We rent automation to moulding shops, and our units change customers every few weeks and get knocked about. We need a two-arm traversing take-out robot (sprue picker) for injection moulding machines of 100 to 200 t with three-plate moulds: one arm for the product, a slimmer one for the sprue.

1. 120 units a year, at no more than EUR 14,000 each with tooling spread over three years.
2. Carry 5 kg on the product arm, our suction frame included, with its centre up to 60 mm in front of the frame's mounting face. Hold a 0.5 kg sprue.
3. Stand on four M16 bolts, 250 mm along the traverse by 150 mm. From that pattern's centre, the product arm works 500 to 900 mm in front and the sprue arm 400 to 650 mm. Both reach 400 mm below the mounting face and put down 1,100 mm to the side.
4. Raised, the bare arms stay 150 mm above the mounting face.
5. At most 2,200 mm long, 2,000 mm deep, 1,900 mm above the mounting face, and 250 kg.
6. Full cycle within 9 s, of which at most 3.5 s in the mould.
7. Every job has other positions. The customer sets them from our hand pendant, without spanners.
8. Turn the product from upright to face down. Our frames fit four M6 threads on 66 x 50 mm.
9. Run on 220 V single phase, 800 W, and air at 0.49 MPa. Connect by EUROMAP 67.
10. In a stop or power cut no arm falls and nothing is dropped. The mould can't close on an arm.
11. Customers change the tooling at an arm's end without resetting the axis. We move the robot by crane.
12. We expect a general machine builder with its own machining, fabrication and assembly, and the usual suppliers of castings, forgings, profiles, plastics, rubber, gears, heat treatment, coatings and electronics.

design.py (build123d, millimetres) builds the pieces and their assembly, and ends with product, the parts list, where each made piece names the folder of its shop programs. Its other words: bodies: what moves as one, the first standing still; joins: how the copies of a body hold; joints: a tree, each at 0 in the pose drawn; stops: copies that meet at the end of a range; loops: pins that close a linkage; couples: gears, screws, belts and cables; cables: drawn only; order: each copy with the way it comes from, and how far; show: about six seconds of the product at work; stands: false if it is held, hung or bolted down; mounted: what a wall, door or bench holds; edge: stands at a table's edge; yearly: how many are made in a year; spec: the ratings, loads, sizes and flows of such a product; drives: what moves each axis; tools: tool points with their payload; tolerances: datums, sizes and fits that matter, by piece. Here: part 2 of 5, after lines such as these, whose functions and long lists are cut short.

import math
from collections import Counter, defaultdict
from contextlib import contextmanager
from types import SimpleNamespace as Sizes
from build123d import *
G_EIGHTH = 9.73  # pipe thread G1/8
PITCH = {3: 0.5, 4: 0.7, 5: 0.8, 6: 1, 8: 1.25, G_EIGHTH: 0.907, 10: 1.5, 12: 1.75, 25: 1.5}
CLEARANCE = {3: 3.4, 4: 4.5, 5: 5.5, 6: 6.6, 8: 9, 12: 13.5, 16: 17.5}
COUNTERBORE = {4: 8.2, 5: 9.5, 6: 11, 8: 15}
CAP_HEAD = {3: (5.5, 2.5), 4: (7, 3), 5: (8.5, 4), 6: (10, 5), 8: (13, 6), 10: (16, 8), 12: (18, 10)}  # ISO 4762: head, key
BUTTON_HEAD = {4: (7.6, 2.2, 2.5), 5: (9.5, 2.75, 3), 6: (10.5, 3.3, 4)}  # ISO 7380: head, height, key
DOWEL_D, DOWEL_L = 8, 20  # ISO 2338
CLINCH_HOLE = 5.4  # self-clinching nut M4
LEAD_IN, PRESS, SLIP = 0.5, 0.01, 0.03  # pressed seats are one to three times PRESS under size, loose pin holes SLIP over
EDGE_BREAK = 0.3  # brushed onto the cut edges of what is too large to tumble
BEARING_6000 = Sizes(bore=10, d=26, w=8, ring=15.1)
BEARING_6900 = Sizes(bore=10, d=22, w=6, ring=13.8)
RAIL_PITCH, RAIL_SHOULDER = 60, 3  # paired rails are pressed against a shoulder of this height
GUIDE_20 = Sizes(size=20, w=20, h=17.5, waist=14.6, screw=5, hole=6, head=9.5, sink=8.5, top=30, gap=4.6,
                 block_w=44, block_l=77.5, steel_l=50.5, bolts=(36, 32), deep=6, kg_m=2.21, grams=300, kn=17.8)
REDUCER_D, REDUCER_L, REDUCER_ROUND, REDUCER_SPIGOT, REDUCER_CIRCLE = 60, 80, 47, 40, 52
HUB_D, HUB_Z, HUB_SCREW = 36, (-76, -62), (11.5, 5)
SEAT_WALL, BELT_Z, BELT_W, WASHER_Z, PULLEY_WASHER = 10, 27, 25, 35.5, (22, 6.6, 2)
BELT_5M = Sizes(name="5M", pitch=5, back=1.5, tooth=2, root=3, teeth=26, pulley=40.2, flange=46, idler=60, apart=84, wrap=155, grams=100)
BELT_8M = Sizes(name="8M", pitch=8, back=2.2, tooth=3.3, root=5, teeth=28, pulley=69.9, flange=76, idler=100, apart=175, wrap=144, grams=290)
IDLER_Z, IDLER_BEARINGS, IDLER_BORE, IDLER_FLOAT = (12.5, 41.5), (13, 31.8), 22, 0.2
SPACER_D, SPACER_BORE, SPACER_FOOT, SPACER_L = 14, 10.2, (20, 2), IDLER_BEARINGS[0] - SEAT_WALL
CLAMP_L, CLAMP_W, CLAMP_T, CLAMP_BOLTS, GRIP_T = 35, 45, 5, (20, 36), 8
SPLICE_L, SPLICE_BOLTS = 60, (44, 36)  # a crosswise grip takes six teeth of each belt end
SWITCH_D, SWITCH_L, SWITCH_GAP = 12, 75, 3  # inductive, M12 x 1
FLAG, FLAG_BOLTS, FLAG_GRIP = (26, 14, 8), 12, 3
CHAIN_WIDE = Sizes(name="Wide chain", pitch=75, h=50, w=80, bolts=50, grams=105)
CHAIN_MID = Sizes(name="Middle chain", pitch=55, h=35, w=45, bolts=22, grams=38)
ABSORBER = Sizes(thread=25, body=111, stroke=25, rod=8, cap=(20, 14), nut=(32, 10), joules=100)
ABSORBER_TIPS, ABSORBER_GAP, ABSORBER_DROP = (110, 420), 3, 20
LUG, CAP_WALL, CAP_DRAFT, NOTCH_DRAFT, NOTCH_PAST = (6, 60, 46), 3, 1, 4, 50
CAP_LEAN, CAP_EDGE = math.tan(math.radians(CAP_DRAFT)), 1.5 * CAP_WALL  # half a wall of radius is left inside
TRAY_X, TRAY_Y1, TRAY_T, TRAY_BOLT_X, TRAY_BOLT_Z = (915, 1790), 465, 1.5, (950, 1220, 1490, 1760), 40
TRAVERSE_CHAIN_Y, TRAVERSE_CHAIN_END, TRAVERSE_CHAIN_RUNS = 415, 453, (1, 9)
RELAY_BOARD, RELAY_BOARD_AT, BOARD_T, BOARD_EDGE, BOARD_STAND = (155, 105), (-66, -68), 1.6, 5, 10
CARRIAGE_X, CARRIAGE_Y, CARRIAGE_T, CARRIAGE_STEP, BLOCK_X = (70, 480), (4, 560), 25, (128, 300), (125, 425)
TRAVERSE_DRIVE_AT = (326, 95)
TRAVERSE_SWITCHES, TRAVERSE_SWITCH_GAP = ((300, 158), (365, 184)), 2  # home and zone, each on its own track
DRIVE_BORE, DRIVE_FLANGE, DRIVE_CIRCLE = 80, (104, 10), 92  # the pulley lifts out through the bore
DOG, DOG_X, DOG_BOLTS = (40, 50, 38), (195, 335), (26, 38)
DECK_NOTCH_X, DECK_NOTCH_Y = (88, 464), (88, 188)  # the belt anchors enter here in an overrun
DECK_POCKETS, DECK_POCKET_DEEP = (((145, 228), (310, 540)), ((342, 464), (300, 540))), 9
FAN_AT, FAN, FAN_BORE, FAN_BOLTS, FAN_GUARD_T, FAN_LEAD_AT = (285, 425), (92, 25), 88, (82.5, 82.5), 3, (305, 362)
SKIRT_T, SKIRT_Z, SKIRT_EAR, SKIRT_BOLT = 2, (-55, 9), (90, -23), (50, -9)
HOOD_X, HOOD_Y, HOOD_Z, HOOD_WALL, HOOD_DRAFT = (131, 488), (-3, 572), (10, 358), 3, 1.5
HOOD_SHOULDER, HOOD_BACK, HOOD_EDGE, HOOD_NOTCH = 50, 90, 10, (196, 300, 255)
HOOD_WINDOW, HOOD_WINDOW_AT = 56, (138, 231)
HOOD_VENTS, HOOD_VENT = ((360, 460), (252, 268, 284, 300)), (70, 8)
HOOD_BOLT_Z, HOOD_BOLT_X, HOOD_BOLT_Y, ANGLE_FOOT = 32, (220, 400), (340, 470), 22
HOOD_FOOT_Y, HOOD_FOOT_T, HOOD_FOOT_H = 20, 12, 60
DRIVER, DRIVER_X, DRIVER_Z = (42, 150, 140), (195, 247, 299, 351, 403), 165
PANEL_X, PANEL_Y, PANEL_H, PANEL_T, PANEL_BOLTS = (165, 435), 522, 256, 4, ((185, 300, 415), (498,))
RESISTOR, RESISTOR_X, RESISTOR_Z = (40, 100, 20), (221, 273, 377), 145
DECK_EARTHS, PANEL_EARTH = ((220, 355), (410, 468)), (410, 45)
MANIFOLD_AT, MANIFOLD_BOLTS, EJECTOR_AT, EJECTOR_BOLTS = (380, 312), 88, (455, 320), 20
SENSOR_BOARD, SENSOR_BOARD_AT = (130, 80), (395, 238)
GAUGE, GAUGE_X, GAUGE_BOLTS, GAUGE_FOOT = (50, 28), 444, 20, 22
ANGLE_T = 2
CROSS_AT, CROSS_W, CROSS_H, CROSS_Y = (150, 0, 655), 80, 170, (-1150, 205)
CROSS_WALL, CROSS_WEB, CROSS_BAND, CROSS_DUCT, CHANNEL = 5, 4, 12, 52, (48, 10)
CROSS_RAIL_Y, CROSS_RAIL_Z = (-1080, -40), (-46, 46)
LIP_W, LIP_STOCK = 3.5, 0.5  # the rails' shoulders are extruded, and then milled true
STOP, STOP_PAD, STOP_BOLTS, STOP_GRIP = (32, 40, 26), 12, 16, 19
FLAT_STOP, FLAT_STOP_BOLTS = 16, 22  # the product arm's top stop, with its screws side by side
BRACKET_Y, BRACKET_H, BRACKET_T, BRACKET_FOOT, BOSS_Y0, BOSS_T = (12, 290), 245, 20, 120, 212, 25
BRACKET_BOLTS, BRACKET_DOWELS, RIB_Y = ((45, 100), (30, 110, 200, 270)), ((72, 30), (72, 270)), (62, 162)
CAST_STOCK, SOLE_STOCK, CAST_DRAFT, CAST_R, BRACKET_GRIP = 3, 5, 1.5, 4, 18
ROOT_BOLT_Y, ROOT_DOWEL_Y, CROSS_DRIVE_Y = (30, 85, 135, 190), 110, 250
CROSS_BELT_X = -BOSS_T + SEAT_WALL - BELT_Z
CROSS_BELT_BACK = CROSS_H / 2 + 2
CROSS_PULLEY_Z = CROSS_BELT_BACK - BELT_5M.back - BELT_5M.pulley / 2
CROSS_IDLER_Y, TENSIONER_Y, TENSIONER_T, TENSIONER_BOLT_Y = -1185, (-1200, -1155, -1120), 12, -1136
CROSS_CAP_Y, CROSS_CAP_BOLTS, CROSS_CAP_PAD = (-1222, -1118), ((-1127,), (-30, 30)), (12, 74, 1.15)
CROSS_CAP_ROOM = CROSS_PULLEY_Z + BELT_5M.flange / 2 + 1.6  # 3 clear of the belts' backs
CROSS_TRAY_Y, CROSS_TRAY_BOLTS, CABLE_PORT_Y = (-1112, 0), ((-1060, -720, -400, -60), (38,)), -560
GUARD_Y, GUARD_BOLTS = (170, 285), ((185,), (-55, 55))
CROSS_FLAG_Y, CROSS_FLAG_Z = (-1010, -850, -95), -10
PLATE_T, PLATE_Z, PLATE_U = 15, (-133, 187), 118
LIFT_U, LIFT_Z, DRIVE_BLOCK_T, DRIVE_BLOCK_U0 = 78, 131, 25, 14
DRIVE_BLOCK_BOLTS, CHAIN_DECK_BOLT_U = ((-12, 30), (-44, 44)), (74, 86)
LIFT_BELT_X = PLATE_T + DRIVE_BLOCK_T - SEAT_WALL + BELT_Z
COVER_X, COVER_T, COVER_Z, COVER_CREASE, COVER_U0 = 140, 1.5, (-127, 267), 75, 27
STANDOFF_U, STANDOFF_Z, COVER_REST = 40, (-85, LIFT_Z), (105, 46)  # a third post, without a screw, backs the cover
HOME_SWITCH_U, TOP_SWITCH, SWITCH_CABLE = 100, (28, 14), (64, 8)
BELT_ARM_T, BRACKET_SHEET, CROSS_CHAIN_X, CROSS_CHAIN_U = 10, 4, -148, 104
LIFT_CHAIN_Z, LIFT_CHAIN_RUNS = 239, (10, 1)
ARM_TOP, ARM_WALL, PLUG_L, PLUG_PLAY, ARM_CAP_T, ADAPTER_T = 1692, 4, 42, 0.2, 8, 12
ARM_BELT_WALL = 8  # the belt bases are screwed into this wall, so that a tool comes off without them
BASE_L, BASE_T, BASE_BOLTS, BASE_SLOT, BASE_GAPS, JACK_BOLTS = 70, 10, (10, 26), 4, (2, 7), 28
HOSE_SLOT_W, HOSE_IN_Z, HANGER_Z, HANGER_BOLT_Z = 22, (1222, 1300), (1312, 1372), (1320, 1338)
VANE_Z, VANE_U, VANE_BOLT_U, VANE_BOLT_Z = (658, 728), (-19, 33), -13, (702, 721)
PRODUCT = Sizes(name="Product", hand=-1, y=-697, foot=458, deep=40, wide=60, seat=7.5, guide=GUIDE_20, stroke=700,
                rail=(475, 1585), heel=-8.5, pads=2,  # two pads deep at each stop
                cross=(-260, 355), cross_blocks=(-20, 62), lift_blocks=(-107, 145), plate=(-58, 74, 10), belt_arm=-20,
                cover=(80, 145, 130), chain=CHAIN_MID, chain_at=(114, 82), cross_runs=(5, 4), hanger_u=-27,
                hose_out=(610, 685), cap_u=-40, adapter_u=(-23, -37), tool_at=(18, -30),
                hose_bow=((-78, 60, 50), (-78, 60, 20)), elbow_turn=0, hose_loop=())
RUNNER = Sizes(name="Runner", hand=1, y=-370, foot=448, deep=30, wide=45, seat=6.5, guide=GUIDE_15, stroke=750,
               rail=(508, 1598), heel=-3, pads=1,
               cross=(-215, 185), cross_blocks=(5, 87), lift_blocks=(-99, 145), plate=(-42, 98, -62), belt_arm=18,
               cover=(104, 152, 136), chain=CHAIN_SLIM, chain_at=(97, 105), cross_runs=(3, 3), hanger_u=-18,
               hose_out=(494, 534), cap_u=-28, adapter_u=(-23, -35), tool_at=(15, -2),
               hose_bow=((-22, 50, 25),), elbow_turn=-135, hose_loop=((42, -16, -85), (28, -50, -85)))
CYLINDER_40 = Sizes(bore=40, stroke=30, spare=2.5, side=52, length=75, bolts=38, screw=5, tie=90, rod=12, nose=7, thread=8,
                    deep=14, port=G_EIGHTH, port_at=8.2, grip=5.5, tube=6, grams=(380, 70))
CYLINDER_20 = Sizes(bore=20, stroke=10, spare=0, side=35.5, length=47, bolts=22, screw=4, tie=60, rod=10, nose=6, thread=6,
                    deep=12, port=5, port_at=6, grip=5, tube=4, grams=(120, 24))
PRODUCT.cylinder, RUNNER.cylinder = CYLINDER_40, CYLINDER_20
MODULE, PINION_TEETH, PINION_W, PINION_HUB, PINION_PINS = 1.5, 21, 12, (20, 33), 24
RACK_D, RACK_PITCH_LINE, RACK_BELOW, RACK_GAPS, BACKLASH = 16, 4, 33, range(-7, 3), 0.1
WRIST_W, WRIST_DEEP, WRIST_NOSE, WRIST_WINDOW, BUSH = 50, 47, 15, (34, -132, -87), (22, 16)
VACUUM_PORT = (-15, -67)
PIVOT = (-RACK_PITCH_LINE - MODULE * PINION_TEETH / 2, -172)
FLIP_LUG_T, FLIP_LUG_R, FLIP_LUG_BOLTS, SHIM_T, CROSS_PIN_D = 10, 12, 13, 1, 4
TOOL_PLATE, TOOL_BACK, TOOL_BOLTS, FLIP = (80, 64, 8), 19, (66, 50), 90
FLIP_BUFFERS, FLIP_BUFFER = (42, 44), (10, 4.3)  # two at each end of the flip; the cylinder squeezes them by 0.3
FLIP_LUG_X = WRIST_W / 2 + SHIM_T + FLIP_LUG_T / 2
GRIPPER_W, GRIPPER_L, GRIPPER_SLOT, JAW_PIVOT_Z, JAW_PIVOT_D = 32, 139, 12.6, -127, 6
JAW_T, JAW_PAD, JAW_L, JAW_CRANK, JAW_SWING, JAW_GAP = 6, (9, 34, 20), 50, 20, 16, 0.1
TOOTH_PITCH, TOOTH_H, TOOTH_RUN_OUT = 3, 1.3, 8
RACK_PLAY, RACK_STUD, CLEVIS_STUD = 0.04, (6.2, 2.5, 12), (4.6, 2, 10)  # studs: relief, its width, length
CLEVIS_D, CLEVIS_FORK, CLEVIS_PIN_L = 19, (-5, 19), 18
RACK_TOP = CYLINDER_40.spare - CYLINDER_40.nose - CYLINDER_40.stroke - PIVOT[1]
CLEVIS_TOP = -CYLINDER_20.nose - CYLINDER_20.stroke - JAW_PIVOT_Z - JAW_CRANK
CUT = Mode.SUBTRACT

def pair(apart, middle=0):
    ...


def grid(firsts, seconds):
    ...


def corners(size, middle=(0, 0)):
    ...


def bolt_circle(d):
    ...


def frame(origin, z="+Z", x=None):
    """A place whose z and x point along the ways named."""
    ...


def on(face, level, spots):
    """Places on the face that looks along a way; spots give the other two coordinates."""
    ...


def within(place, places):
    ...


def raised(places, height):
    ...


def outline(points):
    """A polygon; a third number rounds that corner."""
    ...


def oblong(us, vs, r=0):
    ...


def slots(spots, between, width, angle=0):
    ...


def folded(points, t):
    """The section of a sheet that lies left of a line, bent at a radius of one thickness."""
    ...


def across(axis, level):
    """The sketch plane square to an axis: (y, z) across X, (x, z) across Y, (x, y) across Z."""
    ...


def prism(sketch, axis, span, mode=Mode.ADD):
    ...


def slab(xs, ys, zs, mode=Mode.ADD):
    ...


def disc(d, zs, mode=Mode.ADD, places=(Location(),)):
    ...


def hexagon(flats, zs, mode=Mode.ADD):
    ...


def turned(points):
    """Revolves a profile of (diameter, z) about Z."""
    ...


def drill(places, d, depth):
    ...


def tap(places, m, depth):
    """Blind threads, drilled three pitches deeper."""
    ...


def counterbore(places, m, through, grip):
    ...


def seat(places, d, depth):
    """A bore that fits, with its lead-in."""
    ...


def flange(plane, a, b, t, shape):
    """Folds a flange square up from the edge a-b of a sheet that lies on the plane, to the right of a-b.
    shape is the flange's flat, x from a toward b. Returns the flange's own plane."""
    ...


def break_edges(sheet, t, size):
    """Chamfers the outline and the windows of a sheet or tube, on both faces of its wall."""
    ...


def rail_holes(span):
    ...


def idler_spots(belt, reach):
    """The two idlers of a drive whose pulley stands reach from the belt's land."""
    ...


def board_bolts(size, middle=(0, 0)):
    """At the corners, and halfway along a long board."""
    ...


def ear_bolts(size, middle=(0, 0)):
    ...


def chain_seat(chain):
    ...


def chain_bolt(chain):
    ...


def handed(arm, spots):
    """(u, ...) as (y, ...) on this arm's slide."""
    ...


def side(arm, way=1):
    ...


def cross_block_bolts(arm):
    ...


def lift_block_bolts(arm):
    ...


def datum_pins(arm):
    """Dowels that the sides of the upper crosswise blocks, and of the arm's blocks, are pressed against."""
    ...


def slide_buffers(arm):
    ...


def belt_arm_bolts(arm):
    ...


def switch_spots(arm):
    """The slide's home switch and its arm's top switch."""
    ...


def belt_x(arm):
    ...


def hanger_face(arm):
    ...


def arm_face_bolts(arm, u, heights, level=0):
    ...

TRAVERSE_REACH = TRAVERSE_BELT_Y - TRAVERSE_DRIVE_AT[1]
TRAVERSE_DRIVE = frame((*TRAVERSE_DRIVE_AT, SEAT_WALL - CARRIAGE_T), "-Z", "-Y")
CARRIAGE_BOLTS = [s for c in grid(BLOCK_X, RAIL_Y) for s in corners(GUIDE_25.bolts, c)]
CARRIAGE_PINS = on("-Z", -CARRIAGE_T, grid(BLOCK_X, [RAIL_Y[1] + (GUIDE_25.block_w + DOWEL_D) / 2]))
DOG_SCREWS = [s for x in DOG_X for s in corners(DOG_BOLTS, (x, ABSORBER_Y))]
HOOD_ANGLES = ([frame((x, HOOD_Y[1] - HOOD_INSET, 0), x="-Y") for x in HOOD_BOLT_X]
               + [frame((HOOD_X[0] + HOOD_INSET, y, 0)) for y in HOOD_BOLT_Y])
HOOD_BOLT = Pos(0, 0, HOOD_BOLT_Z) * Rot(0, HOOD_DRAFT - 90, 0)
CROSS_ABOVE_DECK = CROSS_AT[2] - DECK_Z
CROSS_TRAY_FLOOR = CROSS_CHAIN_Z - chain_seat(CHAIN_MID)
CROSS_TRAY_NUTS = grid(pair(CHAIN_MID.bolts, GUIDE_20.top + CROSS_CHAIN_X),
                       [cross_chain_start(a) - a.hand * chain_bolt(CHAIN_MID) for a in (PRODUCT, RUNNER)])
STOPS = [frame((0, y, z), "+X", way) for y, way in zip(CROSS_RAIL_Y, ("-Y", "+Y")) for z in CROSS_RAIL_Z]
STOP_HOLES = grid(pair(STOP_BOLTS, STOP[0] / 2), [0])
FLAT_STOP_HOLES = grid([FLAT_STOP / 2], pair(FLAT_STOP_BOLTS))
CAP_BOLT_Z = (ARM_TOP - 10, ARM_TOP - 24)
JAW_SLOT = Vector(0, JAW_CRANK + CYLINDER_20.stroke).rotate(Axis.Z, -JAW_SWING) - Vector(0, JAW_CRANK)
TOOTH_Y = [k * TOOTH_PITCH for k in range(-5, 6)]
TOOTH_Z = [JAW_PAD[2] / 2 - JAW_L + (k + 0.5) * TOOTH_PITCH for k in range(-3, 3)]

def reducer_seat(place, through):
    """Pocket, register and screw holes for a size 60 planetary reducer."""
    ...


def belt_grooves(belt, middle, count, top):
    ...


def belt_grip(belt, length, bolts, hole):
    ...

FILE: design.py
# =============================================================== carriage
def make_carriage_plate():
    (x0, x1), (y0, y1), t = CARRIAGE_X, CARRIAGE_Y, CARRIAGE_T
    bracket = Pos(CROSS_AT[0], 0)
    with BuildPart() as plate:
        prism(outline([(x0, y0, 4), (x1, y0, 4), (x1, y1, 45), (CARRIAGE_STEP[0], y1, 45), (*CARRIAGE_STEP, 20),
                       (x0, CARRIAGE_STEP[1], 10)]), "Z", (-t, 0))
        for xs in ((0, DECK_NOTCH_X[0]), (DECK_NOTCH_X[1], x1 + x0)):
            prism(oblong(xs, DECK_NOTCH_Y, 11), "Z", (-t, 0), CUT)
        for xs, ys in DECK_POCKETS:
            prism(oblong(xs, ys, 30), "Z", (-t, DECK_POCKET_DEEP - t), CUT)
        drill(on("+Z", 0, [FAN_AT]), FAN_BORE, t)
        drill(on("+Z", 0, [FAN_LEAD_AT]), 11, t)
        tap(on("-Z", -t, corners(FAN_BOLTS, FAN_AT)), 4, 9)
        seat(CARRIAGE_PINS, DOWEL_D - 2 * PRESS, t)
        counterbore(on("+Z", 0, CARRIAGE_BOLTS + DOG_SCREWS), 6, t, 13)
        seat(on("+Z", 0, [TRAVERSE_DRIVE_AT]), DRIVE_BORE, t)
        tap(within(Pos(*TRAVERSE_DRIVE_AT), on("+Z", 0, bolt_circle(DRIVE_CIRCLE))), 5, 13)
        tap(within(TRAVERSE_DRIVE, on("+Z", SEAT_WALL, idler_spots(BELT_8M, TRAVERSE_REACH))), 10, 16)
        tap(within(bracket, on("+Z", 0, grid(*BRACKET_BOLTS))), 8, 15)
        seat(within(bracket, on("+Z", 0, BRACKET_DOWELS)), DOWEL_D - 2 * PRESS, t)
        drill(on("+Z", 0, TRAVERSE_SWITCHES), SWITCH_D, t)
        tap(on("+Z", 0, grid(*PANEL_BOLTS) + grid([GAUGE_X - GAUGE_FOOT], pair(GAUGE_BOLTS, HOOD_WINDOW_AT[0])))
            + [p * Pos(ANGLE_FOOT, 0) for p in HOOD_ANGLES], 5, 11)
        tap(on("+Z", 0, grid(pair(MANIFOLD_BOLTS, MANIFOLD_AT[0]), [MANIFOLD_AT[1]])
               + grid(pair(EJECTOR_BOLTS, EJECTOR_AT[0]), [EJECTOR_AT[1]]) + list(DECK_EARTHS)
               + grid([TRAVERSE_CHAIN_END - chain_bolt(CHAIN_WIDE)], pair(CHAIN_WIDE.bolts, TRAVERSE_CHAIN_Y))), 4, 9)
        tap(on("+Z", 0, board_bolts(SENSOR_BOARD, SENSOR_BOARD_AT)), 3, 7)
        tap(on("-X", x0, [SKIRT_BOLT]) + on("+X", x1, [SKIRT_BOLT]), 5, 10)
    return plate.part


def make_drive_flange():
    (d, t), deck = DRIVE_FLANGE, SEAT_WALL - CARRIAGE_T
    with BuildPart() as mount:
        disc(d, (deck - t, deck))
        disc(DRIVE_BORE - 0.1, (deck, SEAT_WALL))
        chamfer(mount.edges().group_by(Axis.Z)[-1], LEAD_IN)
        reducer_seat(Location(), CARRIAGE_T + t)
        drill(on("+Z", deck, bolt_circle(DRIVE_CIRCLE)), CLEARANCE[5], t)
    return mount.part


def make_stop_dog():
    with BuildPart() as dog:
        prism(oblong(pair(DOG[0]), pair(DOG[1]), 2), "Z", (-DOG[2], 0))
        tap(on("+Z", 0, corners(DOG_BOLTS)), 6, 14)
        drill(on("+X", DOG[0] / 2, [(0, -ABSORBER_DROP)]), ABSORBER.thread, DOG[0])
    return dog.part


def make_carriage_skirt(edge=EDGE_BREAK):
    t, y = SKIRT_T, CARRIAGE_Y[0] - SKIRT_T
    x0, x1 = CARRIAGE_X[0] + t, CARRIAGE_X[1] - t
    front = Plane((0, y, 0), x_dir=(0, 0, 1), z_dir=(0, 1, 0))
    high, long = SKIRT_Z[1] - SKIRT_EAR[1], SKIRT_EAR[0] - y - 2 * t
    ear = outline([(0, 0), (high, 0), (high, long, 3), (0, long, 3)])
    with BuildPart() as skirt:
        prism(oblong((x0, x1), (SKIRT_EAR[1], SKIRT_Z[1])), "Y", (y, y + t))
        prism(oblong((x0 + t, x1 - t), SKIRT_Z, 2), "Y", (y, y + t))
        flange(front, (SKIRT_EAR[1], x1), (SKIRT_Z[1], x1), t, ear)
        flange(front, (SKIRT_Z[1], x0), (SKIRT_EAR[1], x0), t, ear)
        break_edges(skirt, t, edge)
        drill(on("+X", CARRIAGE_X[0], [SKIRT_BOLT]) + on("-X", CARRIAGE_X[1], [SKIRT_BOLT]), 6, t)
    return skirt.part


def hood_body(inset, below=0):
    """The hood's skin, or the room inside it; below carries it on under the rim."""
    lean = math.tan(math.radians(HOOD_DRAFT))
    sections = []
    for z in (HOOD_Z[0] - below, HOOD_Z[1] - inset):
        d = inset + (z - HOOD_Z[0]) * lean
        sections.append(across("Z", z) * oblong((HOOD_X[0] + d, HOOD_X[1] - d), (HOOD_Y[0] + d, HOOD_Y[1] - d)))
    with BuildPart() as body:
        loft(sections, ruled=True)
        fillet(body.edges().group_by(Axis.Z)[-1].sort_by(Axis.Y)[-1], HOOD_BACK - inset)
        shoulders = [e for e in body.edges() if e.center().Z > HOOD_Z[0] + 1 and e.center().Y > HOOD_SHOULDER
                     and abs(e.center().X - sum(HOOD_X) / 2) > 1]
        fillet(shoulders, HOOD_SHOULDER - inset)
        fillet(body.faces().sort_by(Axis.Y)[0].edges().sort_by(Axis.Z)[1:], HOOD_EDGE - inset)
    return body.part


def make_hood():
    (x, y, z), (wy, wz) = HOOD_NOTCH, HOOD_WINDOW_AT
    with BuildPart() as hood:
        add(hood_body(0))
        add(hood_body(HOOD_WALL, 1), mode=CUT)
        prism(outline([(HOOD_Y[0] - 1, 0), (y, 0), (y, z, 20), (HOOD_Y[0] - 1, z)]), "X", (0, x), CUT)
        prism(oblong(pair(HOOD_WINDOW, wy), pair(HOOD_WINDOW, wz), 4), "X", (HOOD_X[1] - 20, HOOD_X[1]), CUT)
        prism(oblong(pair(CHAIN_WIDE.w + 12, TRAVERSE_CHAIN_Y), (0, CHAIN_WIDE.h + 14), 6), "X", (HOOD_X[1] - 20, HOOD_X[1] + 1), CUT)
        prism(slots(grid(*HOOD_VENTS), *HOOD_VENT), "X", (HOOD_X[0], HOOD_X[0] + 20), CUT)
        drill(raised([p * HOOD_BOLT for p in HOOD_ANGLES], 2 * HOOD_WALL), CLEARANCE[5], 3 * HOOD_WALL)
    return hood.part


def make_hood_foot():
    """Stands the hood's free corner on the deck."""
    edge, low = CARRIAGE_X[1] - 2, HOOD_Z[0] + 1
    wall = [(HOOD_X[1] - HOOD_WALL - (z - HOOD_Z[0]) * math.tan(math.radians(HOOD_DRAFT)), z) for z in (low, HOOD_FOOT_H)]
    with BuildPart() as foot:
        prism(outline([(edge - 16, 0, 2), (edge, 0, 2), (edge, low, 2), *wall, (edge - 8, HOOD_FOOT_H, 2)]), "Y", (0, HOOD_FOOT_T))
    return foot.part


def make_hood_angle():
    lean = math.tan(math.radians(HOOD_DRAFT))
    with BuildPart() as angle:
        prism(folded([(12 * lean, HOOD_BOLT_Z + 12), (-HOOD_BOLT_Z * lean, 0), (ANGLE_FOOT + 10, 0)], ANGLE_T), "Y", pair(24))
        drill([HOOD_BOLT], CLINCH_HOLE, ANGLE_T)
        drill(on("+Z", ANGLE_T, [(ANGLE_FOOT, 0)]), 6, ANGLE_T)
    return angle.part


def make_driver_panel():
    back = PANEL_Y + PANEL_T
    with BuildPart() as panel:
        prism(folded([(PANEL_BOLTS[1][0] - 12, 0), (back, 0), (back, PANEL_H)], PANEL_T), "X", PANEL_X)
        drill(on("+Z", PANEL_T, grid(*PANEL_BOLTS)), 6, PANEL_T)
        drill(on("-Y", PANEL_Y, [s for x in DRIVER_X for s in ear_bolts(DRIVER, (x, DRIVER_Z))] + [PANEL_EARTH]), 4, PANEL_T)
        drill(on("-Y", PANEL_Y, [s for x in RESISTOR_X for s in ear_bolts(RESISTOR, (x, RESISTOR_Z))]), 4, PANEL_T)
    return panel.part


def make_gauge_post():
    z = HOOD_WINDOW_AT[1]
    with BuildPart() as post:
        prism(folded([(-GAUGE_FOOT - 10, 0), (0, 0), (0, z + 20)], PANEL_T), "Y", pair(40))
        drill(on("+Z", PANEL_T, grid([-GAUGE_FOOT], pair(GAUGE_BOLTS))), 6, PANEL_T)
        drill(on("+X", 0, grid(pair(GAUGE_BOLTS), [z + 10])), 3.6, PANEL_T)
        drill(on("+X", 0, [(0, z - 8)]), 20, PANEL_T)
    return post.part


def bracket_casting():
    """The beam bracket as it leaves the sand, with stock on its seats."""
    parting, sole = across("X", -CAST_STOCK), -SOLE_STOCK
    with BuildPart() as casting:
        extrude(parting * oblong(BRACKET_Y, (sole, BRACKET_H)), BRACKET_T + CAST_STOCK, taper=CAST_DRAFT)
        extrude(parting * oblong(BRACKET_Y, (sole, BRACKET_T + 3)), BRACKET_FOOT + CAST_STOCK, taper=CAST_DRAFT)
        extrude(parting * oblong((BOSS_Y0, BRACKET_Y[1]), (30, BRACKET_H)), -BOSS_T, taper=CAST_DRAFT)
        for y in RIB_Y:
            loft([across("X", BRACKET_T - 2) * oblong(pair(16, y), (10, BRACKET_H - 15)),
                  across("X", BRACKET_FOOT - 6) * oblong(pair(10, y), (10, 28))], ruled=True)
        fillet([e for e in casting.edges() if e.center().X > 0 and e.is_interior], CAST_R)
    return casting.part


def make_beam_bracket():
    heights = [CROSS_ABOVE_DECK + z for z in CROSS_RAIL_Z]
    ys, zs = (0, BRACKET_Y[1] + 5), (-10, BRACKET_H + 5)
    with BuildPart() as bracket:
        add(bracket_casting())
        slab((-40, BRACKET_FOOT + 5), ys, (-10, 0), CUT)  # sole
        slab((-40, 0), (0, CROSS_Y[1] + 2), zs, CUT)  # the beam's seat
        slab((-40, -BOSS_T), ys, zs, CUT)  # the pulleys' face
        counterbore(on("+Z", 25, grid(*BRACKET_BOLTS)), 8, 25, BRACKET_GRIP)
        counterbore(on("+X", BRACKET_T, grid(ROOT_BOLT_Y, heights)), 8, BRACKET_T, BRACKET_GRIP)
        seat(on("-Z", 0, BRACKET_DOWELS), DOWEL_D + SLIP, 25)
        seat(on("-X", 0, grid([ROOT_DOWEL_Y], heights)), DOWEL_D - 2 * PRESS, BRACKET_T)
        for z in pair(2 * CROSS_PULLEY_Z, CROSS_ABOVE_DECK):
            reducer_seat(frame((SEAT_WALL - BOSS_T, CROSS_DRIVE_Y, z), "-X"), BOSS_T + BRACKET_T)
        drill(on("+X", BRACKET_T, [(CROSS_DRIVE_Y, CROSS_ABOVE_DECK)]), 50, BOSS_T + BRACKET_T)  # cable way
    return bracket.part


# =============================================================== crosswise beam
def rail_lips(stock=0):
    """Where the shoulder under each crosswise rail lies."""
    return [(z - GUIDE_20.w / 2 - LIP_W, z - GUIDE_20.w / 2 + stock) for z in CROSS_RAIL_Z]


def cross_section(stock=0):
    """Three chambers: a belt returns through each outer one, and the cables run in the middle one."""
    top, (c0, c1) = CROSS_H / 2, pair(CHANNEL[0], CROSS_BELT_X)
    floor, back, web = top - CHANNEL[1], CROSS_WALL - CROSS_W, CROSS_DUCT / 2 + CROSS_WEB
    band = CROSS_RAIL_Z[1] + 11
    skin = [(0, top - 19), (-1, top - 18), (0, top - 17), (0, top, 3), (c1, top, 1), (c1, floor, 1),
            (c0, floor, 1), (c0, top, 1), (-CROSS_W, top, 3)]
    room = [(back, web), (-CROSS_BAND, web), (-CROSS_BAND, band), (-CROSS_WALL, band + 5), (-CROSS_WALL, top - CROSS_WEB),
            (c1 + CROSS_WEB, top - CROSS_WEB), (c1 + CROSS_WEB, floor - CROSS_WEB), (c0 - CROSS_WEB, floor - CROSS_WEB),
            (c0 - CROSS_WEB, top - CROSS_WEB), (back, top - CROSS_WEB)]
    with BuildSketch() as section:
        add(outline([(0, 0), *skin, (-CROSS_W, 0)]))
        add(outline([(*p, 1.5) for p in room]), mode=CUT)
        mirror(about=Plane.XZ)
        add(oblong((back, -CROSS_WALL), pair(CROSS_DUCT), 2), mode=CUT)
        for zs in rail_lips(stock):
            add(oblong((-1, RAIL_SHOULDER), zs))
    return section.sketch


def make_crosswise_beam(edge=EDGE_BREAK):
    with BuildPart() as beam:
        prism(cross_section(), "Y", CROSS_Y)
        if edge:
            chamfer([e for end in beam.faces().filter_by(Axis.Y) for e in end.edges()], edge)
        for ys in ((CROSS_Y[0], CROSS_RAIL_Y[0] + STOP_PAD + 2), (CROSS_RAIL_Y[1] - STOP_PAD - 2, CROSS_Y[1])):
            slab((0, RAIL_SHOULDER), ys, pair(CROSS_H), CUT)
        drill(on("+X", 0, grid(rail_holes(CROSS_RAIL_Y), CROSS_RAIL_Z)), GUIDE_20.screw, CROSS_BAND)
        drill([p * Pos(*s) for p in STOPS for s in STOP_HOLES], 6, CROSS_BAND)
        drill(on("+X", 0, grid([TENSIONER_BOLT_Y], CROSS_RAIL_Z)), 6, CROSS_BAND)
        drill(on("+X", 0, grid(ROOT_BOLT_Y, CROSS_RAIL_Z)), 8, CROSS_BAND)
        seat(on("+X", 0, grid([ROOT_DOWEL_Y], CROSS_RAIL_Z)), DOWEL_D + SLIP, CROSS_BAND)
        drill(on("+X", 0, grid(CROSS_FLAG_Y, pair(FLAG_BOLTS, CROSS_FLAG_Z))), 4, CROSS_WALL)
        drill(on("-X", -CROSS_W, grid(*CROSS_TRAY_BOLTS) + grid(*GUARD_BOLTS)), 5, CROSS_WALL)
        prism(oblong(pair(150, CABLE_PORT_Y), pair(44), 12), "X", (-CROSS_W, CROSS_WALL - CROSS_W), CUT)
    return beam.part


def make_rail_stop():
    with BuildPart() as stop:
        prism(oblong((0, STOP[0]), pair(STOP[1]), 1), "Z", (0, STOP[2]))
        counterbore(on("+Z", STOP[2], STOP_HOLES), 6, STOP[2], STOP_GRIP)
    return stop.part


def make_flat_stop():
    with BuildPart() as stop:
        prism(oblong((0, FLAT_STOP), pair(STOP[1]), 1), "Z", (0, STOP[2]))
        counterbore(on("+Z", STOP[2], FLAT_STOP_HOLES), 6, STOP[2], STOP_GRIP)
    return stop.part


def make_stop_buffer():
    with BuildPart() as pad:
        prism(oblong(pair(STOP[1]), (1, STOP[2]), 2), "X", (-STOP_PAD, 0))
        prism(oblong(pair(GUIDE_20.w + 1), (-2, GUIDE_20.h + 0.5), 1), "X", (-STOP_PAD, 0), CUT)
    return pad.part


def make_belt_tensioner():
    (y0, y1, y2), t, (wide, long, high) = TENSIONER_Y, TENSIONER_T, CROSS_CAP_PAD
    bolts, jacks = grid([TENSIONER_BOLT_Y], CROSS_RAIL_Z), on("-Y", y0, grid([-CROSS_BAND / 2], CROSS_RAIL_Z))
    with BuildPart() as block:
        prism(oblong((y0, y2), pair(CROSS_H - 12), 4), "X", (-BOSS_T, t))
        slab((-BOSS_T, 0), (y1, y2), pair(CROSS_H), CUT)
        prism(slots(bolts, 5, CLEARANCE[6]), "X", (0, t), CUT)
        prism(slots(bolts, 5, COUNTERBORE[6]), "X", (5, t), CUT)
        tap(on("-X", -BOSS_T, grid([CROSS_IDLER_Y], pair(2 * CROSS_PULLEY_Z))), 10, 16)
        slab((t, t + high), (y2 - wide, y2), pair(long))  # the drafted cap bears on this pad
        drill(on("+X", t + high, grid(*CROSS_CAP_BOLTS)), 5, t + high)
        drill(jacks, 6, y1 - y0)
        drill(jacks, COUNTERBORE[6], y1 - y0 - 14)
    return block.part


def crosswise_cap_body(inset):
    (y0, y1), out = CROSS_CAP_Y, CAP_WALL - inset
    knee = TENSIONER_Y[0] - out / 3

    def section(y, wider, higher):
        return across("Y", y) * oblong((-CROSS_W - 0.5 - wider, TENSIONER_T + wider), pair(2 * (CROSS_CAP_ROOM + higher)), 2 + out)

    with BuildPart() as body:
        mouth = out + (y1 - knee) * CAP_LEAN
        loft([section(y1, mouth, mouth), section(knee, out, out), section(y0 + inset, out / 2 - 9, out / 2 - 14)], ruled=True)
        for y in (knee, y0 + inset):
            fillet(body.edges().filter_by_position(Axis.Y, *pair(1, y)), CAP_EDGE - inset)
    return body.part


def crosswise_cap_moulding():
    with BuildPart() as cap:
        add(crosswise_cap_body(0))
        add(crosswise_cap_body(CAP_WALL), mode=CUT)
    return cap.part


def make_crosswise_cap():
    with BuildPart() as cap:
        add(crosswise_cap_moulding())
        drill(on("-X", TENSIONER_T, grid(*CROSS_CAP_BOLTS)), 6, 2 * CAP_WALL)
    return cap.part


def make_crosswise_tray(edge=EDGE_BREAK):
    wall, floor = -CROSS_W - TRAY_T, CROSS_TRAY_FLOOR - TRAY_T
    middle = GUIDE_20.top + CROSS_CHAIN_X
    lip = middle - CHAIN_MID.w / 2 - 6
    with BuildPart() as tray:
        prism(folded([(lip, floor + 22), (lip, floor), (wall, floor), (wall, floor - 28)], TRAY_T), "Y", CROSS_TRAY_Y)
        drill(on("-X", wall, grid(*CROSS_TRAY_BOLTS)), CLEARANCE[6], TRAY_T)
        drill(on("-Z", floor, CROSS_TRAY_NUTS), CLINCH_HOLE, TRAY_T)
        prism(oblong(pair(40, middle), pair(220, CABLE_PORT_Y), 10), "Z", (floor, floor + TRAY_T), CUT)
        break_edges(tray, TRAY_T, edge)
    return tray.part


def make_pulley_guard():
    t, (y0, y1), z = TRAY_T, GUARD_Y, CROSS_BELT_BACK + 3
    back, deep = across("X", -CROSS_W - t), CROSS_W - BOSS_T - 4
    with BuildPart() as guard:
        extrude(back * oblong(GUARD_Y, (-z, z)), t)
        for a, b in (((y0, z), (y1 - t, z)), ((y1, z - t), (y1, t - z)), ((y1 - t, -z), (y0, -z))):
            flange(back, a, b, t, oblong((0, math.dist(a, b)), (0, deep)))
        drill(on("+X", -CROSS_W, grid(*GUARD_BOLTS)), 6, t)
    return guard.part


# =============================================================== slides
def slide_plate(arm):
    (u0, u1, knee), (z0, z1), t = arm.plate, PLATE_Z, PLATE_T
    with BuildPart() as plate:
        prism(outline(handed(arm, [(u0, z0, 4), (u1, z0, 6), (PLATE_U, knee, 20), (PLATE_U, z1, 4), (u0, z1, 4)])),
              "X", (0, t))
        counterbore(on("+X", t, cross_block_bolts(arm) + belt_arm_bolts(arm)), 5, t, 7)
        counterbore(on("-X", 0, lift_block_bolts(arm)), arm.guide.screw, t, 13 - arm.guide.deep)
        drill(on("+X", t, handed(arm, [(LIFT_U, LIFT_Z)])), REDUCER_D + 2, t)
        drill(on("+X", t, handed(arm, [(LIFT_U + u, LIFT_Z + z) for u, z in grid(*DRIVE_BLOCK_BOLTS)])), 6, t)
        drill(on("+X", t, handed(arm, [(STANDOFF_U, STANDOFF_Z[0]), COVER_REST])), 6, t)
        drill(on("+X", t, switch_spots(arm)), SWITCH_D, t)
        drill(on("+X", t, handed(arm, [SWITCH_CABLE])), 11, t)
        seat(sum(datum_pins(arm), []), DOWEL_D - 2 * PRESS, t)
        tap(slide_buffers(arm), 6, 12)
    return plate.part


def make_product_slide_plate():
    return slide_plate(PRODUCT)


def make_runner_slide_plate():
    return slide_plate(RUNNER)


def make_drive_block():
    half, back = PLATE_Z[1] - LIFT_Z, SEAT_WALL - DRIVE_BLOCK_T
    with BuildPart() as block:
        prism(oblong((DRIVE_BLOCK_U0 - LIFT_U, PLATE_U - LIFT_U), (-half, half), 4), "Z", (back, SEAT_WALL))
        reducer_seat(Location(), DRIVE_BLOCK_T)
        counterbore(on("+Z", SEAT_WALL, grid(*DRIVE_BLOCK_BOLTS)), 6, DRIVE_BLOCK_T, 18)
        tap(on("+Z", SEAT_WALL, idler_spots(BELT_5M, LIFT_U - BASE_T)), 10, 16)
        tap(on("+Z", SEAT_WALL, [(STANDOFF_U - LIFT_U, 0)]), 6, 12)
        for way, y in (("-Y", -half), ("+Y", half)):  # both edges, so that one block serves both slides
            tap(on(way, y, [(u - LIFT_U, back + DRIVE_BLOCK_T / 2) for u in CHAIN_DECK_BOLT_U]), 5, 10)
    return block.part


def idler(belt):
    (z0, z1), d, c, bore = IDLER_Z, belt.idler, LEAD_IN, BEARING_6000.d - PRESS
    a, b = IDLER_BEARINGS[0] + BEARING_6000.w, IDLER_BEARINGS[1] - IDLER_FLOAT
    with BuildPart() as roller:
        turned([(bore + 2 * c, z0), (d - 2 * c, z0), (d, z0 + c), (d, z1 - c), (d - 2 * c, z1), (bore + 2 * c, z1),
                (bore, z1 - c), (bore, b), (IDLER_BORE, b), (IDLER_BORE, a), (bore, a), (bore, z0 + c)])
    return roller.part


def make_idler_5m():
    return idler(BELT_5M)


def make_idler_8m():
    return idler(BELT_8M)


def ring(d, bore, length):
    with BuildPart() as part:
        disc(d, (0, length))
        disc(bore, (0, length), CUT)
    return part.part


def make_idler_spacer():
    with BuildPart() as spacer:
        disc(SPACER_FOOT[0], (0, SPACER_FOOT[1]))
        disc(SPACER_D, (0, SPACER_L))
        disc(SPACER_BORE, (0, SPACER_L), CUT)
    return spacer.part


def make_idler_sleeve():
    return ring(SPACER_D, SPACER_BORE, IDLER_BEARINGS[1] - IDLER_BEARINGS[0] - BEARING_6000.w)


def make_belt_arm():
    reach = GUIDE_20.top - CROSS_BELT_X
    with BuildPart() as bar:
        prism(oblong((-CLAMP_W / 2, reach), pair(SPLICE_L), 2), "Z", (0, BELT_ARM_T))
        drill(on("+Z", BELT_ARM_T, corners(SPLICE_BOLTS[::-1])), CLEARANCE[4], BELT_ARM_T)
        tap(on("+X", reach, grid(pair(CLAMP_BOLTS[0]), [BELT_ARM_T / 2])), 5, 10)
    return bar.part


def make_crosswise_belt_grip():
    return belt_grip(BELT_5M, SPLICE_L, SPLICE_BOLTS, 4)


def chain_deck(arm, edge=0):
    """Carries the crosswise chain's moving end behind the beam, and the arm chain's fixed end in front."""
    t, s, (x, u) = BRACKET_SHEET, arm.hand, arm.chain_at
    face, (x0, x1), tail = u + chain_seat(arm.chain), pair(arm.chain.w, x), CROSS_CHAIN_X - CHAIN_MID.w / 2
    fold, inner, outer, root, rib = face - t, 56, 90, tail + CHAIN_MID.w + 8, 12
    high = LIFT_CHAIN_Z - chain_bolt(arm.chain) - PLATE_Z[1]
    neck, clear = PLATE_T + DRIVE_BLOCK_T - 2, 72  # round the upper idler
    flat = [(tail, inner, 4), (neck, inner, 4), (neck, clear, 4), (x1, clear, 4),
            (x1, fold, 0), (root, fold, 0), (root, outer, 3), (tail, outer, 4)]
    a, b = [(root, s * fold), (x1, s * fold)][::s]
    wall = [(root, 0, 0), (x1, 0, 0), (x1, high, 3), (x0, high, 3), (x0, rib, 4), (root, rib, 4)]
    with BuildPart() as deck:
        prism(outline([(px, s * pu, r) for px, pu, r in flat]), "Z", (0, t))
        flange(Plane.XY, a, b, t, outline([(abs(px - a[0]), h, r) for px, h, r in wall]))
        break_edges(deck, t, edge)
        drill(on("+Z", t, [(LIFT_BELT_X - BELT_Z + sum(HUB_Z) / 2, s * LIFT_U + HUB_SCREW[0])]), COUNTERBORE[4], t)  # way to the hub screw
        drill(on("+Z", t, [(PLATE_T + DRIVE_BLOCK_T / 2, s * v) for v in CHAIN_DECK_BOLT_U]), CLEARANCE[5], t)
        drill(on("+Z", t, grid(pair(CHAIN_MID.bolts, CROSS_CHAIN_X), [s * (CROSS_CHAIN_U - chain_bolt(CHAIN_MID))])), 4, t)
        drill(on(side(arm, -1), s * face, grid(pair(arm.chain.bolts, x), [high])), 4, t)
    return deck.part

def make_product_chain_deck(edge=EDGE_BREAK):
    return chain_deck(PRODUCT, edge)


def make_runner_chain_deck():
    return chain_deck(RUNNER)


def slide_cover(arm, edge):
    t, (z0, z1) = COVER_T, COVER_Z
    foot, crease, head = (u - 2 * t for u in arm.cover)
    inner, low = COVER_U0 + 2 * t, z0 + 2 * t
    deep = COVER_X - PLATE_T - 2 - t
    short = min(deep - arm.guide.top - arm.deep - 3, 54)  # clear of the arm and of the idlers' screws
    face = Plane((COVER_X + t, 0, 0), x_dir=(0, -1, 0), z_dir=(-1, 0, 0))
    tall, sill = z1 - low - t, foot - t - VANE_U[1] - 4
    upper, lower = ((head, z1 - 14), (crease, COVER_CREASE + 0.3)), ((crease, COVER_CREASE - 0.3), (foot, low + t))
    walls = [(upper, [(0, 0), (math.dist(*upper), 0), (math.dist(*upper), deep), (16, deep, 4), (0, t, 10)]),
             (lower, [(0, 0), (math.dist(*lower), 0), (math.dist(*lower), deep, 3), (0, deep)]),
             (((foot - t, low), (foot - t - sill, low)), [(0, 0), (sill, 0), (sill, deep, 3), (0, deep, 3)]),
             (((inner, low + t), (inner, z1)),
              [(0, 0), (tall, 0), (tall, 10, 2), (tall - 66, 10, 4), (tall - 66, short, 3), (258, short, 2), (258, 24, 3),
               (188, 24, 3), (188, short, 2), (118, short, 2), (118, 40, 3), (0, 40, 2)])]
    above, below = ((a[0] - b[0]) / (a[1] - b[1]) for a, b in (upper, lower))
    meet = (upper[1][1] - lower[0][1]) / (below - above)
    # The cut leaves each bend squarely, into a round relief
    root, brow = (crease - meet, upper[1][1] + meet * above, 0.25), (head - t, upper[0][1] + t * above, 2)
    heel = [(inner, low + t), (foot - t - sill, low + t, 1), (foot - t - sill, low), (foot - t, low), (foot - t, low + t + t * below, 1)]
    with BuildPart() as cover:
        prism(outline(handed(arm, [*heel, *lower[::-1], root, *upper[::-1], brow, (head - 12, z1, 4), (inner, z1)])),
              "X", (COVER_X, COVER_X + t))
        for ends, flat in walls:
            a, b = [(-arm.hand * u, z) for u, z in ends][::-arm.hand]
            flange(face, a, b, t, outline([(p[0] if arm.hand < 0 else math.dist(a, b) - p[0], *p[1:]) for p in flat]))
        break_edges(cover, t, edge)
        drill(on("+X", COVER_X + t, handed(arm, grid([STANDOFF_U], STANDOFF_Z))), 7, t)
    return cover.part


def make_product_slide_cover(edge=EDGE_BREAK):
    return slide_cover(PRODUCT, edge)


def make_runner_slide_cover(edge=EDGE_BREAK):
    return slide_cover(RUNNER, edge)


# =============================================================== arms
def arm_room(arm, play=0):
    return oblong((arm.seat + play, arm.deep - ARM_WALL - play),
                  [-arm.hand * u for u in (ARM_BELT_WALL + play, arm.wide - ARM_WALL - play)], 2)


def arm_section(arm):
    with BuildSketch() as section:
        add(oblong((0, arm.deep), (0, -arm.hand * arm.wide), 3))
        add(arm_room(arm), mode=CUT)
    return section.sketch


def base_bolts(arm, top):
    """The screws of a belt base, measured from the end of the profile that it stands at. The lower base hangs at its slots' end."""
    heights = [-BASE_GAPS[1] - s if top else BASE_GAPS[0] - BASE_SLOT / 2 + s for s in BASE_BOLTS]
    return on(side(arm), 0, grid([belt_x(arm)], heights))


def adapter_bolts(arm, level=0):
    return [p for u in arm.adapter_u for p in arm_face_bolts(arm, u, [arm.foot + 10], level)]


def arm_stops(arm):
    """Piece, place and screw holes of the stops at the rail's ends, beyond the stroke. The flat one keeps the raised wrist high."""
    low = ("Flat stop", FLAT_STOP_HOLES) if arm is PRODUCT else ("Rail stop", STOP_HOLES)
    return [(piece, frame((0, -arm.hand * arm.wide / 2, z - arm.foot), "-X", way), holes)
            for (piece, holes), z, way in zip((low, ("Rail stop", STOP_HOLES)), arm.rail, ("-Z", "+Z"))]


def arm_profile(arm):
    length = ARM_TOP - arm.foot
    with BuildPart() as tube:
        prism(arm_section(arm), "Z", (0, length))
        drill(on("-X", 0, handed(arm, [(-arm.wide / 2, z - arm.foot) for z in rail_holes(arm.rail)])), arm.guide.screw, arm.seat)
        drill([p * Pos(*s) for _, p, holes in arm_stops(arm) for s in holes], 6, arm.seat)
        drill(base_bolts(arm, False) + within(Pos(0, 0, length), base_bolts(arm, True)), 5, ARM_BELT_WALL)
        drill(arm_face_bolts(arm, arm.cap_u, CAP_BOLT_Z), CLEARANCE[4], ARM_WALL)
        drill(adapter_bolts(arm), CLEARANCE[5], ARM_WALL)
        drill(arm_face_bolts(arm, arm.hanger_u, HANGER_BOLT_Z) + arm_face_bolts(arm, VANE_BOLT_U, VANE_BOLT_Z), 4, ARM_WALL)
        for z0, z1 in (HOSE_IN_Z, arm.hose_out):
            prism(slots(handed(arm, [(-arm.wide / 2, (z0 + z1) / 2 - arm.foot)]), z1 - z0 - HOSE_SLOT_W, HOSE_SLOT_W, 90),
                  "X", (arm.deep - ARM_WALL, arm.deep), CUT)
    return tube.part


def make_product_arm():
    return arm_profile(PRODUCT)


def make_runner_arm():
    return arm_profile(RUNNER)


def arm_cap(arm):
    skin, (x0, x1) = -ARM_WALL - PLUG_PLAY, pair(JACK_BOLTS + 12, belt_x(arm))
    with BuildPart() as cap:
        prism(oblong((x0, max(x1, arm.deep)), (arm.hand * (BASE_T + 2), -arm.hand * arm.wide), 3), "Z", (0, ARM_CAP_T))
        prism(arm_room(arm, PLUG_PLAY), "Z", (-PLUG_L, 0))
        chamfer(cap.edges().group_by(Axis.Z)[0], LEAD_IN)
        drill(on("+Z", ARM_CAP_T, grid(pair(JACK_BOLTS, belt_x(arm)), [arm.hand * BASE_T / 2])), CLEARANCE[5], ARM_CAP_T)
        tap(within(Pos(0, 0, arm.foot - ARM_TOP), arm_face_bolts(arm, arm.cap_u, CAP_BOLT_Z, skin)), 4, 8)
    return cap.part


def make_product_arm_cap():
    return arm_cap(PRODUCT)


def make_runner_arm_cap():
    return arm_cap(RUNNER)


def arm_adapter(arm):
    c, skin, (x, u) = arm.cylinder, -ARM_WALL - PLUG_PLAY, arm.tool_at
    with BuildPart() as adapter:
        prism(oblong((arm.heel, x + c.side / 2 + 0.5), (arm.hand * max(0, u + c.side / 2 + 0.5), -arm.hand * arm.wide), 3),
              "Z", (-ADAPTER_T, 0))
        prism(arm_room(arm, PLUG_PLAY), "Z", (0, PLUG_L))
        chamfer(adapter.edges().group_by(Axis.Z)[-1], LEAD_IN)
        counterbore(on("+Z", PLUG_L, corners((c.bolts, c.bolts), (x, arm.hand * u))), c.screw, PLUG_L + ADAPTER_T, c.grip)
        tap(adapter_bolts(arm, skin), 5, 10)
    return adapter.part


def make_wrist_adapter():
    return arm_adapter(PRODUCT)


def make_gripper_adapter():
    return arm_adapter(RUNNER)


def make_belt_base():
    middle = BASE_L - CLAMP_L / 2
    with BuildPart() as base:
        prism(oblong((0, BASE_L), pair(CLAMP_W), 2), "Z", (0, BASE_T))
        belt_grooves(BELT_5M, middle, CLAMP_L // BELT_5M.pitch, BASE_T)
        prism(slots([(sum(BASE_BOLTS) / 2, 0)], BASE_BOLTS[1] - BASE_BOLTS[0] + BASE_SLOT, COUNTERBORE[5]), "Z", (4.5, BASE_T), CUT)
        prism(slots(grid(BASE_BOLTS, [0]), BASE_SLOT, CLEARANCE[5]), "Z", (0, BASE_T), CUT)
        drill(on("+Z", BASE_T, corners(CLAMP_BOLTS, (middle, 0))), 4, BASE_T)
        tap(on("-X", 0, grid(pair(JACK_BOLTS), [BASE_T / 2])), 5, 13)
    return base.part


def make_belt_clamp():
    with BuildPart() as plate:
        prism(oblong(pair(CLAMP_L), pair(CLAMP_W + 3), 2), "Z", (0, CLAMP_T))
        drill(on("+Z", CLAMP_T, corners(CLAMP_BOLTS)), CLEARANCE[4], CLAMP_T)
    return plate.part


def chain_hanger(arm):
    t, face = BRACKET_SHEET, hanger_face(arm)
    x = arm.chain_at[0] - PLATE_T - arm.guide.top - arm.deep
    z = CROSS_AT[2] + LIFT_CHAIN_Z + (LIFT_CHAIN_RUNS[0] - LIFT_CHAIN_RUNS[1]) * arm.chain.pitch - chain_bolt(arm.chain)
    line = [(0, arm.hanger_u + 9), (0, face - t), (x + arm.chain.w / 2, face - t)]
    with BuildPart() as hanger:
        prism(folded([(px, arm.hand * u) for px, u in line][::arm.hand], t), "Z", (0, HANGER_Z[1] - HANGER_Z[0]))
        drill(on("+X", t, [(arm.hand * arm.hanger_u, h - HANGER_Z[0]) for h in HANGER_BOLT_Z]), CLEARANCE[4], t)
        drill(on(side(arm), arm.hand * face, grid(pair(arm.chain.bolts, x), [z - HANGER_Z[0]])), 4, t)
    return hanger.part


def make_product_chain_hanger():
    return chain_hanger(PRODUCT)


def make_runner_chain_hanger():
    return chain_hanger(RUNNER)


def make_arm_vane():
    """Tells the top switch that the arm is clear of the mould."""
    with BuildPart() as vane:
        prism(oblong(VANE_U, (0, VANE_Z[1] - VANE_Z[0]), 2), "X", pair(ANGLE_T))
        drill(on("+X", ANGLE_T / 2, [(VANE_BOLT_U, z - VANE_Z[0]) for z in VANE_BOLT_Z]), CLEARANCE[4], ANGLE_T)
    return vane.part


# =============================================================== wrist
def make_wrist_housing():
    c, (py, pz), (wide, w0, w1) = CYLINDER_40, PIVOT, WRIST_WINDOW
    half, low, nose = WRIST_DEEP / 2, pz - WRIST_NOSE, py - WRIST_NOSE
    with BuildPart() as housing:
        prism(outline([(half, 0), (-half, 0), (-half, pz + 46, 12), (nose, pz + 30, 6), (nose, low, WRIST_NOSE),
                       (14, low, 4), (14, w1 + 30, 20), (half, w1 + 55, 20)]), "X", pair(WRIST_W))
        prism(oblong(pair(wide), (w0, w1), 7), "Y", pair(2 * c.side), CUT)
        slab(pair(wide + 1), pair(2 * c.side), (low, w0 - BUSH[1]), CUT)
        drill(on("+Z", 0, [(0, 0)]), RACK_D + 2, -w1)
        seat(on("-Z", w0 - BUSH[1], [(0, 0)]), BUSH[0] - 3 * PRESS, BUSH[1])
        tap(on("+Z", 0, corners((c.bolts, c.bolts))), c.screw, 16)
        for way, x in zip(("-X", "+X"), pair(WRIST_W)):
            seat(on(way, x, [PIVOT]), BEARING_6900.d - PRESS, BEARING_6900.w)
            drill(on(way, x, [PIVOT]), 18, WRIST_W / 2)
            drill(on(way, x, [VACUUM_PORT]), 4.2, WRIST_W / 2)
            tap(on(way, x, [VACUUM_PORT]), G_EIGHTH, 7.5)
    return housing.part


def rod_stud(m, stud, top):
    """The thread that screws into a piston rod."""
    (relief, neck, length), c = stud, 0.8 * PITCH[m]
    return [(relief, top), (relief, top + neck), (m, top + neck), (m, top + length - c), (m - 2 * c, top + length), (0, top + length)]


def rack_blank():
    top, d = RACK_TOP, RACK_D - RACK_PLAY
    with BuildPart() as rod:
        turned([(0, -RACK_BELOW), (d - 2, -RACK_BELOW), (d, 1 - RACK_BELOW), (d, top - 1), (d - 2, top),
                *rod_stud(CYLINDER_40.thread, RACK_STUD, top)])
    return rod.part


def make_wrist_rack():
    pitch, lean = math.pi * MODULE, math.tan(math.radians(20))
    tip, root = -RACK_PITCH_LINE - MODULE, 1.25 * MODULE - RACK_PITCH_LINE
    mouth, floor = (pitch / 4 + BACKLASH / 2 + k * MODULE * lean for k in (1, -1.25))
    with BuildPart() as rack:
        add(rack_blank())
        slab(pair(RACK_D), (-RACK_D, tip), (-RACK_BELOW, 16), CUT)
        for k in RACK_GAPS:
            z = k * pitch
            prism(outline([(tip, z - mouth), (root, z - floor), (root, z + floor), (tip, z + mouth)]), "X", pair(RACK_D), CUT)
    return rack.part


def gear_section():
    """Involute teeth of 20 degrees, one of them on +x."""
    r, angle = MODULE * PINION_TEETH / 2, math.radians(20)
    base, root, tip = r * math.cos(angle), r - 1.25 * MODULE, r + MODULE
    half = (math.pi * MODULE / 2 - BACKLASH) / (2 * r) + math.tan(angle) - angle
    radii = [base + (tip - base) * (k / 5) ** 2 for k in range(6)]
    flank = [(q, half - math.tan(math.acos(base / q)) + math.acos(base / q)) for q in radii]
    step = 2 * math.pi / PINION_TEETH

    def polar(q, a):
        return q * math.cos(a), q * math.sin(a)

    with BuildSketch() as section:
        with BuildLine():
            for a in (k * step for k in range(PINION_TEETH)):
                for way in (-1, 1):
                    Line(polar(root, a + way * half), polar(base, a + way * half))
                    Spline([polar(q, a + way * h) for q, h in flank])
                ThreePointArc(*(polar(tip, a + way * flank[-1][1]) for way in (-1, 0, 1)))
                ThreePointArc(polar(root, a + half), polar(root, a + step / 2), polar(root, a + step - half))
        make_face()
    return section.sketch


def make_wrist_pinion():
    d, length = PINION_HUB
    with BuildPart() as pinion:
        prism(gear_section(), "Z", pair(PINION_W))
        disc(d, pair(length))
        seat(on("+Z", length / 2, [(0, 0)]) + on("-Z", -length / 2, [(0, 0)]), BEARING_6900.bore, length / 2)
        drill(on("+X", d / 2, grid([0], pair(PINION_PINS))), CROSS_PIN_D, d)
    return pinion.part


def make_wrist_shaft():
    d = BEARING_6900.bore
    with BuildPart() as shaft:
        disc(d, pair(2 * FLIP_LUG_X + FLIP_LUG_T))
        chamfer(shaft.edges().filter_by(GeomType.CIRCLE), LEAD_IN)
        drill(on("+Y", d / 2, grid([0], pair(2 * FLIP_LUG_X))) + on("+X", d / 2, grid([0], pair(PINION_PINS))), CROSS_PIN_D - PRESS, d)
    return shaft.part


def make_flip_lug():
    r = FLIP_LUG_R
    with BuildPart() as lug:
        slab((-TOOL_BACK, 0), (-r, r), pair(FLIP_LUG_T))
        disc(2 * r, pair(FLIP_LUG_T))
        seat(on("+Z", FLIP_LUG_T / 2, [(0, 0)]), BEARING_6900.bore, FLIP_LUG_T)
        drill(on("+Y", r, [(0, 0)]), CROSS_PIN_D, 2 * r)
        tap(on("-X", -TOOL_BACK, grid(pair(FLIP_LUG_BOLTS), [0])), 5, 10.5)
    return lug.part


def make_tool_plate():
    w, h, t = TOOL_PLATE
    quarter = [(w / 2 - 2, h / 2 - 17, 8), (w / 2, h / 2 - 11, 5), (w / 2, h / 2, 4), (w / 2 - 13, h / 2, 5), (w / 2 - 20, h / 2 - 5, 8)]
    with BuildPart() as plate:
        prism(outline([(sx * x, sy * y, r) for sx, sy in ((1, 1), (-1, 1), (-1, -1), (1, -1))
                       for x, y, r in quarter[::sx * sy]]), "Z", (0, t))
        counterbore(on("+Z", t, corners((2 * FLIP_LUG_X, FLIP_LUG_BOLTS))), 5, t, 2.8)
        drill(on("+Z", t, corners(FLIP_BUFFERS)), 4, t)
        drill(on("+Z", t, corners(TOOL_BOLTS)), 6, t)  # four M6 for the mould's own suction frame
    return plate.part


# =============================================================== sprue gripper
def make_gripper_body():
    c, half = CYLINDER_20, GRIPPER_W / 2
    with BuildPart() as body:
        prism(outline([(half, 0), (-half, 0), (-half, -GRIPPER_L, 12), (half, -GRIPPER_L, 12)]), "Y", pair(GRIPPER_W))
        prism(slots([(0, -GRIPPER_L)], 124, GRIPPER_SLOT, 90), "X", pair(GRIPPER_W), CUT)
        drill(on("+Z", 0, [(0, 0)]), 20, 7 - JAW_PIVOT_Z - JAW_CRANK)
        tap(on("+Z", 0, corners((c.bolts, c.bolts))), c.screw, 9)
        seat(on("+Y", half, [(0, JAW_PIVOT_Z)]), JAW_PIVOT_D - 2 * PRESS, GRIPPER_W)
        drill(on("+Y", half, [(0, JAW_PIVOT_Z + JAW_CRANK)]), 5.5, GRIPPER_W)  # way for the cross pin
    return body.part


def clevis_blank():
    top, d, low = CLEVIS_TOP, CLEVIS_D, CLEVIS_FORK[0]
    with BuildPart() as rod:
        turned([(0, low), (d - 1, low), (d, low + 0.5), (d, top - 2), (d - 4, top),
                *rod_stud(CYLINDER_20.thread, CLEVIS_STUD, top)])
    return rod.part


def make_gripper_clevis():
    with BuildPart() as clevis:
        add(clevis_blank())
        slab(pair(20), pair(GRIPPER_SLOT), CLEVIS_FORK, CUT)
        drill(on("+Y", 10, [(0, 0)]), CROSS_PIN_D - 2 * PRESS, 20)
    return clevis.part


def jaw_blank():
    (thick, wide, high), gap = JAW_PAD, JAW_GAP
    end = JAW_SLOT + Vector(0, JAW_CRANK)
    slant = math.degrees(math.atan2(JAW_SLOT.Y, JAW_SLOT.X))
    with BuildPart() as jaw:
        prism(outline([(gap, -JAW_L), (thick, -JAW_L, 3), (thick, -26, 10), (end.X + 6.5, -8, 10), (end.X + 6.5, end.Y + 6.5, 6),
                       (end.X - 3, end.Y + 6.5, 5), (-7, JAW_CRANK + 2, 6), (-7, -6, 6), (gap + 3, -17, 7), (gap, high - JAW_L)]),
              "Y", (gap, gap + JAW_T))
        prism(outline([(gap, -JAW_L), (thick, -JAW_L, 3), (thick, high - JAW_L), (gap, high - JAW_L)]), "Y", pair(wide))
        prism(slots([(end.X / 2, (end.Y + JAW_CRANK) / 2)], JAW_SLOT.length + 1, CROSS_PIN_D + 0.1, slant), "Y", pair(wide), CUT)
        drill(on("+Y", wide / 2, [(0, 0)]), JAW_PIVOT_D + gap, wide)
    return jaw.part


def make_gripper_jaw():
    (_, wide, high), gap = JAW_PAD, JAW_GAP
    with BuildPart() as jaw:
        add(jaw_blank())
        for axis, spots, span in (("Z", TOOTH_Y, (-JAW_L, high + TOOTH_RUN_OUT - JAW_L)), ("Y", TOOTH_Z, pair(wide))):
            for v in spots:  # crossed grooves of 90 degrees leave a field of points
                prism(outline([(gap - 1, v - TOOTH_H - 1), (gap + TOOTH_H, v), (gap - 1, v + TOOTH_H + 1)]), axis, span, CUT)
    return jaw.part


# =============================================================== boards
def bare_board(size):
    with BuildPart() as board:
        prism(oblong(pair(size[0]), pair(size[1])), "Z", (0, BOARD_T))
        drill(on("+Z", BOARD_T, board_bolts(size)), 3.2, BOARD_T)
    return board.part


def make_relay_board():
    return bare_board(RELAY_BOARD)


def make_sensor_board():
    return bare_board(SENSOR_BOARD)


# =============================================================== standard parts
def make_cap_screw(m, length):
    head, key = CAP_HEAD[m]
    with BuildPart() as screw:
        turned([(0, -length), (m, -length), (m, 0), (head, 0), (head, 0.9 * m), (head - 0.2 * m, m), (0, m)])
        hexagon(key, (0.45 * m, m), CUT)
    return screw.part


def make_button_screw(m, length):
    head, high, key = BUTTON_HEAD[m]
    with BuildPart() as screw:
        turned([(0, -length), (m, -length), (m, 0), (head, 0), (head, 0.15 * high), (0.85 * head, 0.5 * high), (0.45 * head, high), (0, high)])
        hexagon(key, (0.4 * high, high), CUT)
    return screw.part


def make_earth_stud():
    with BuildPart() as stud:
        disc(4, (0, 10))
    return stud.part
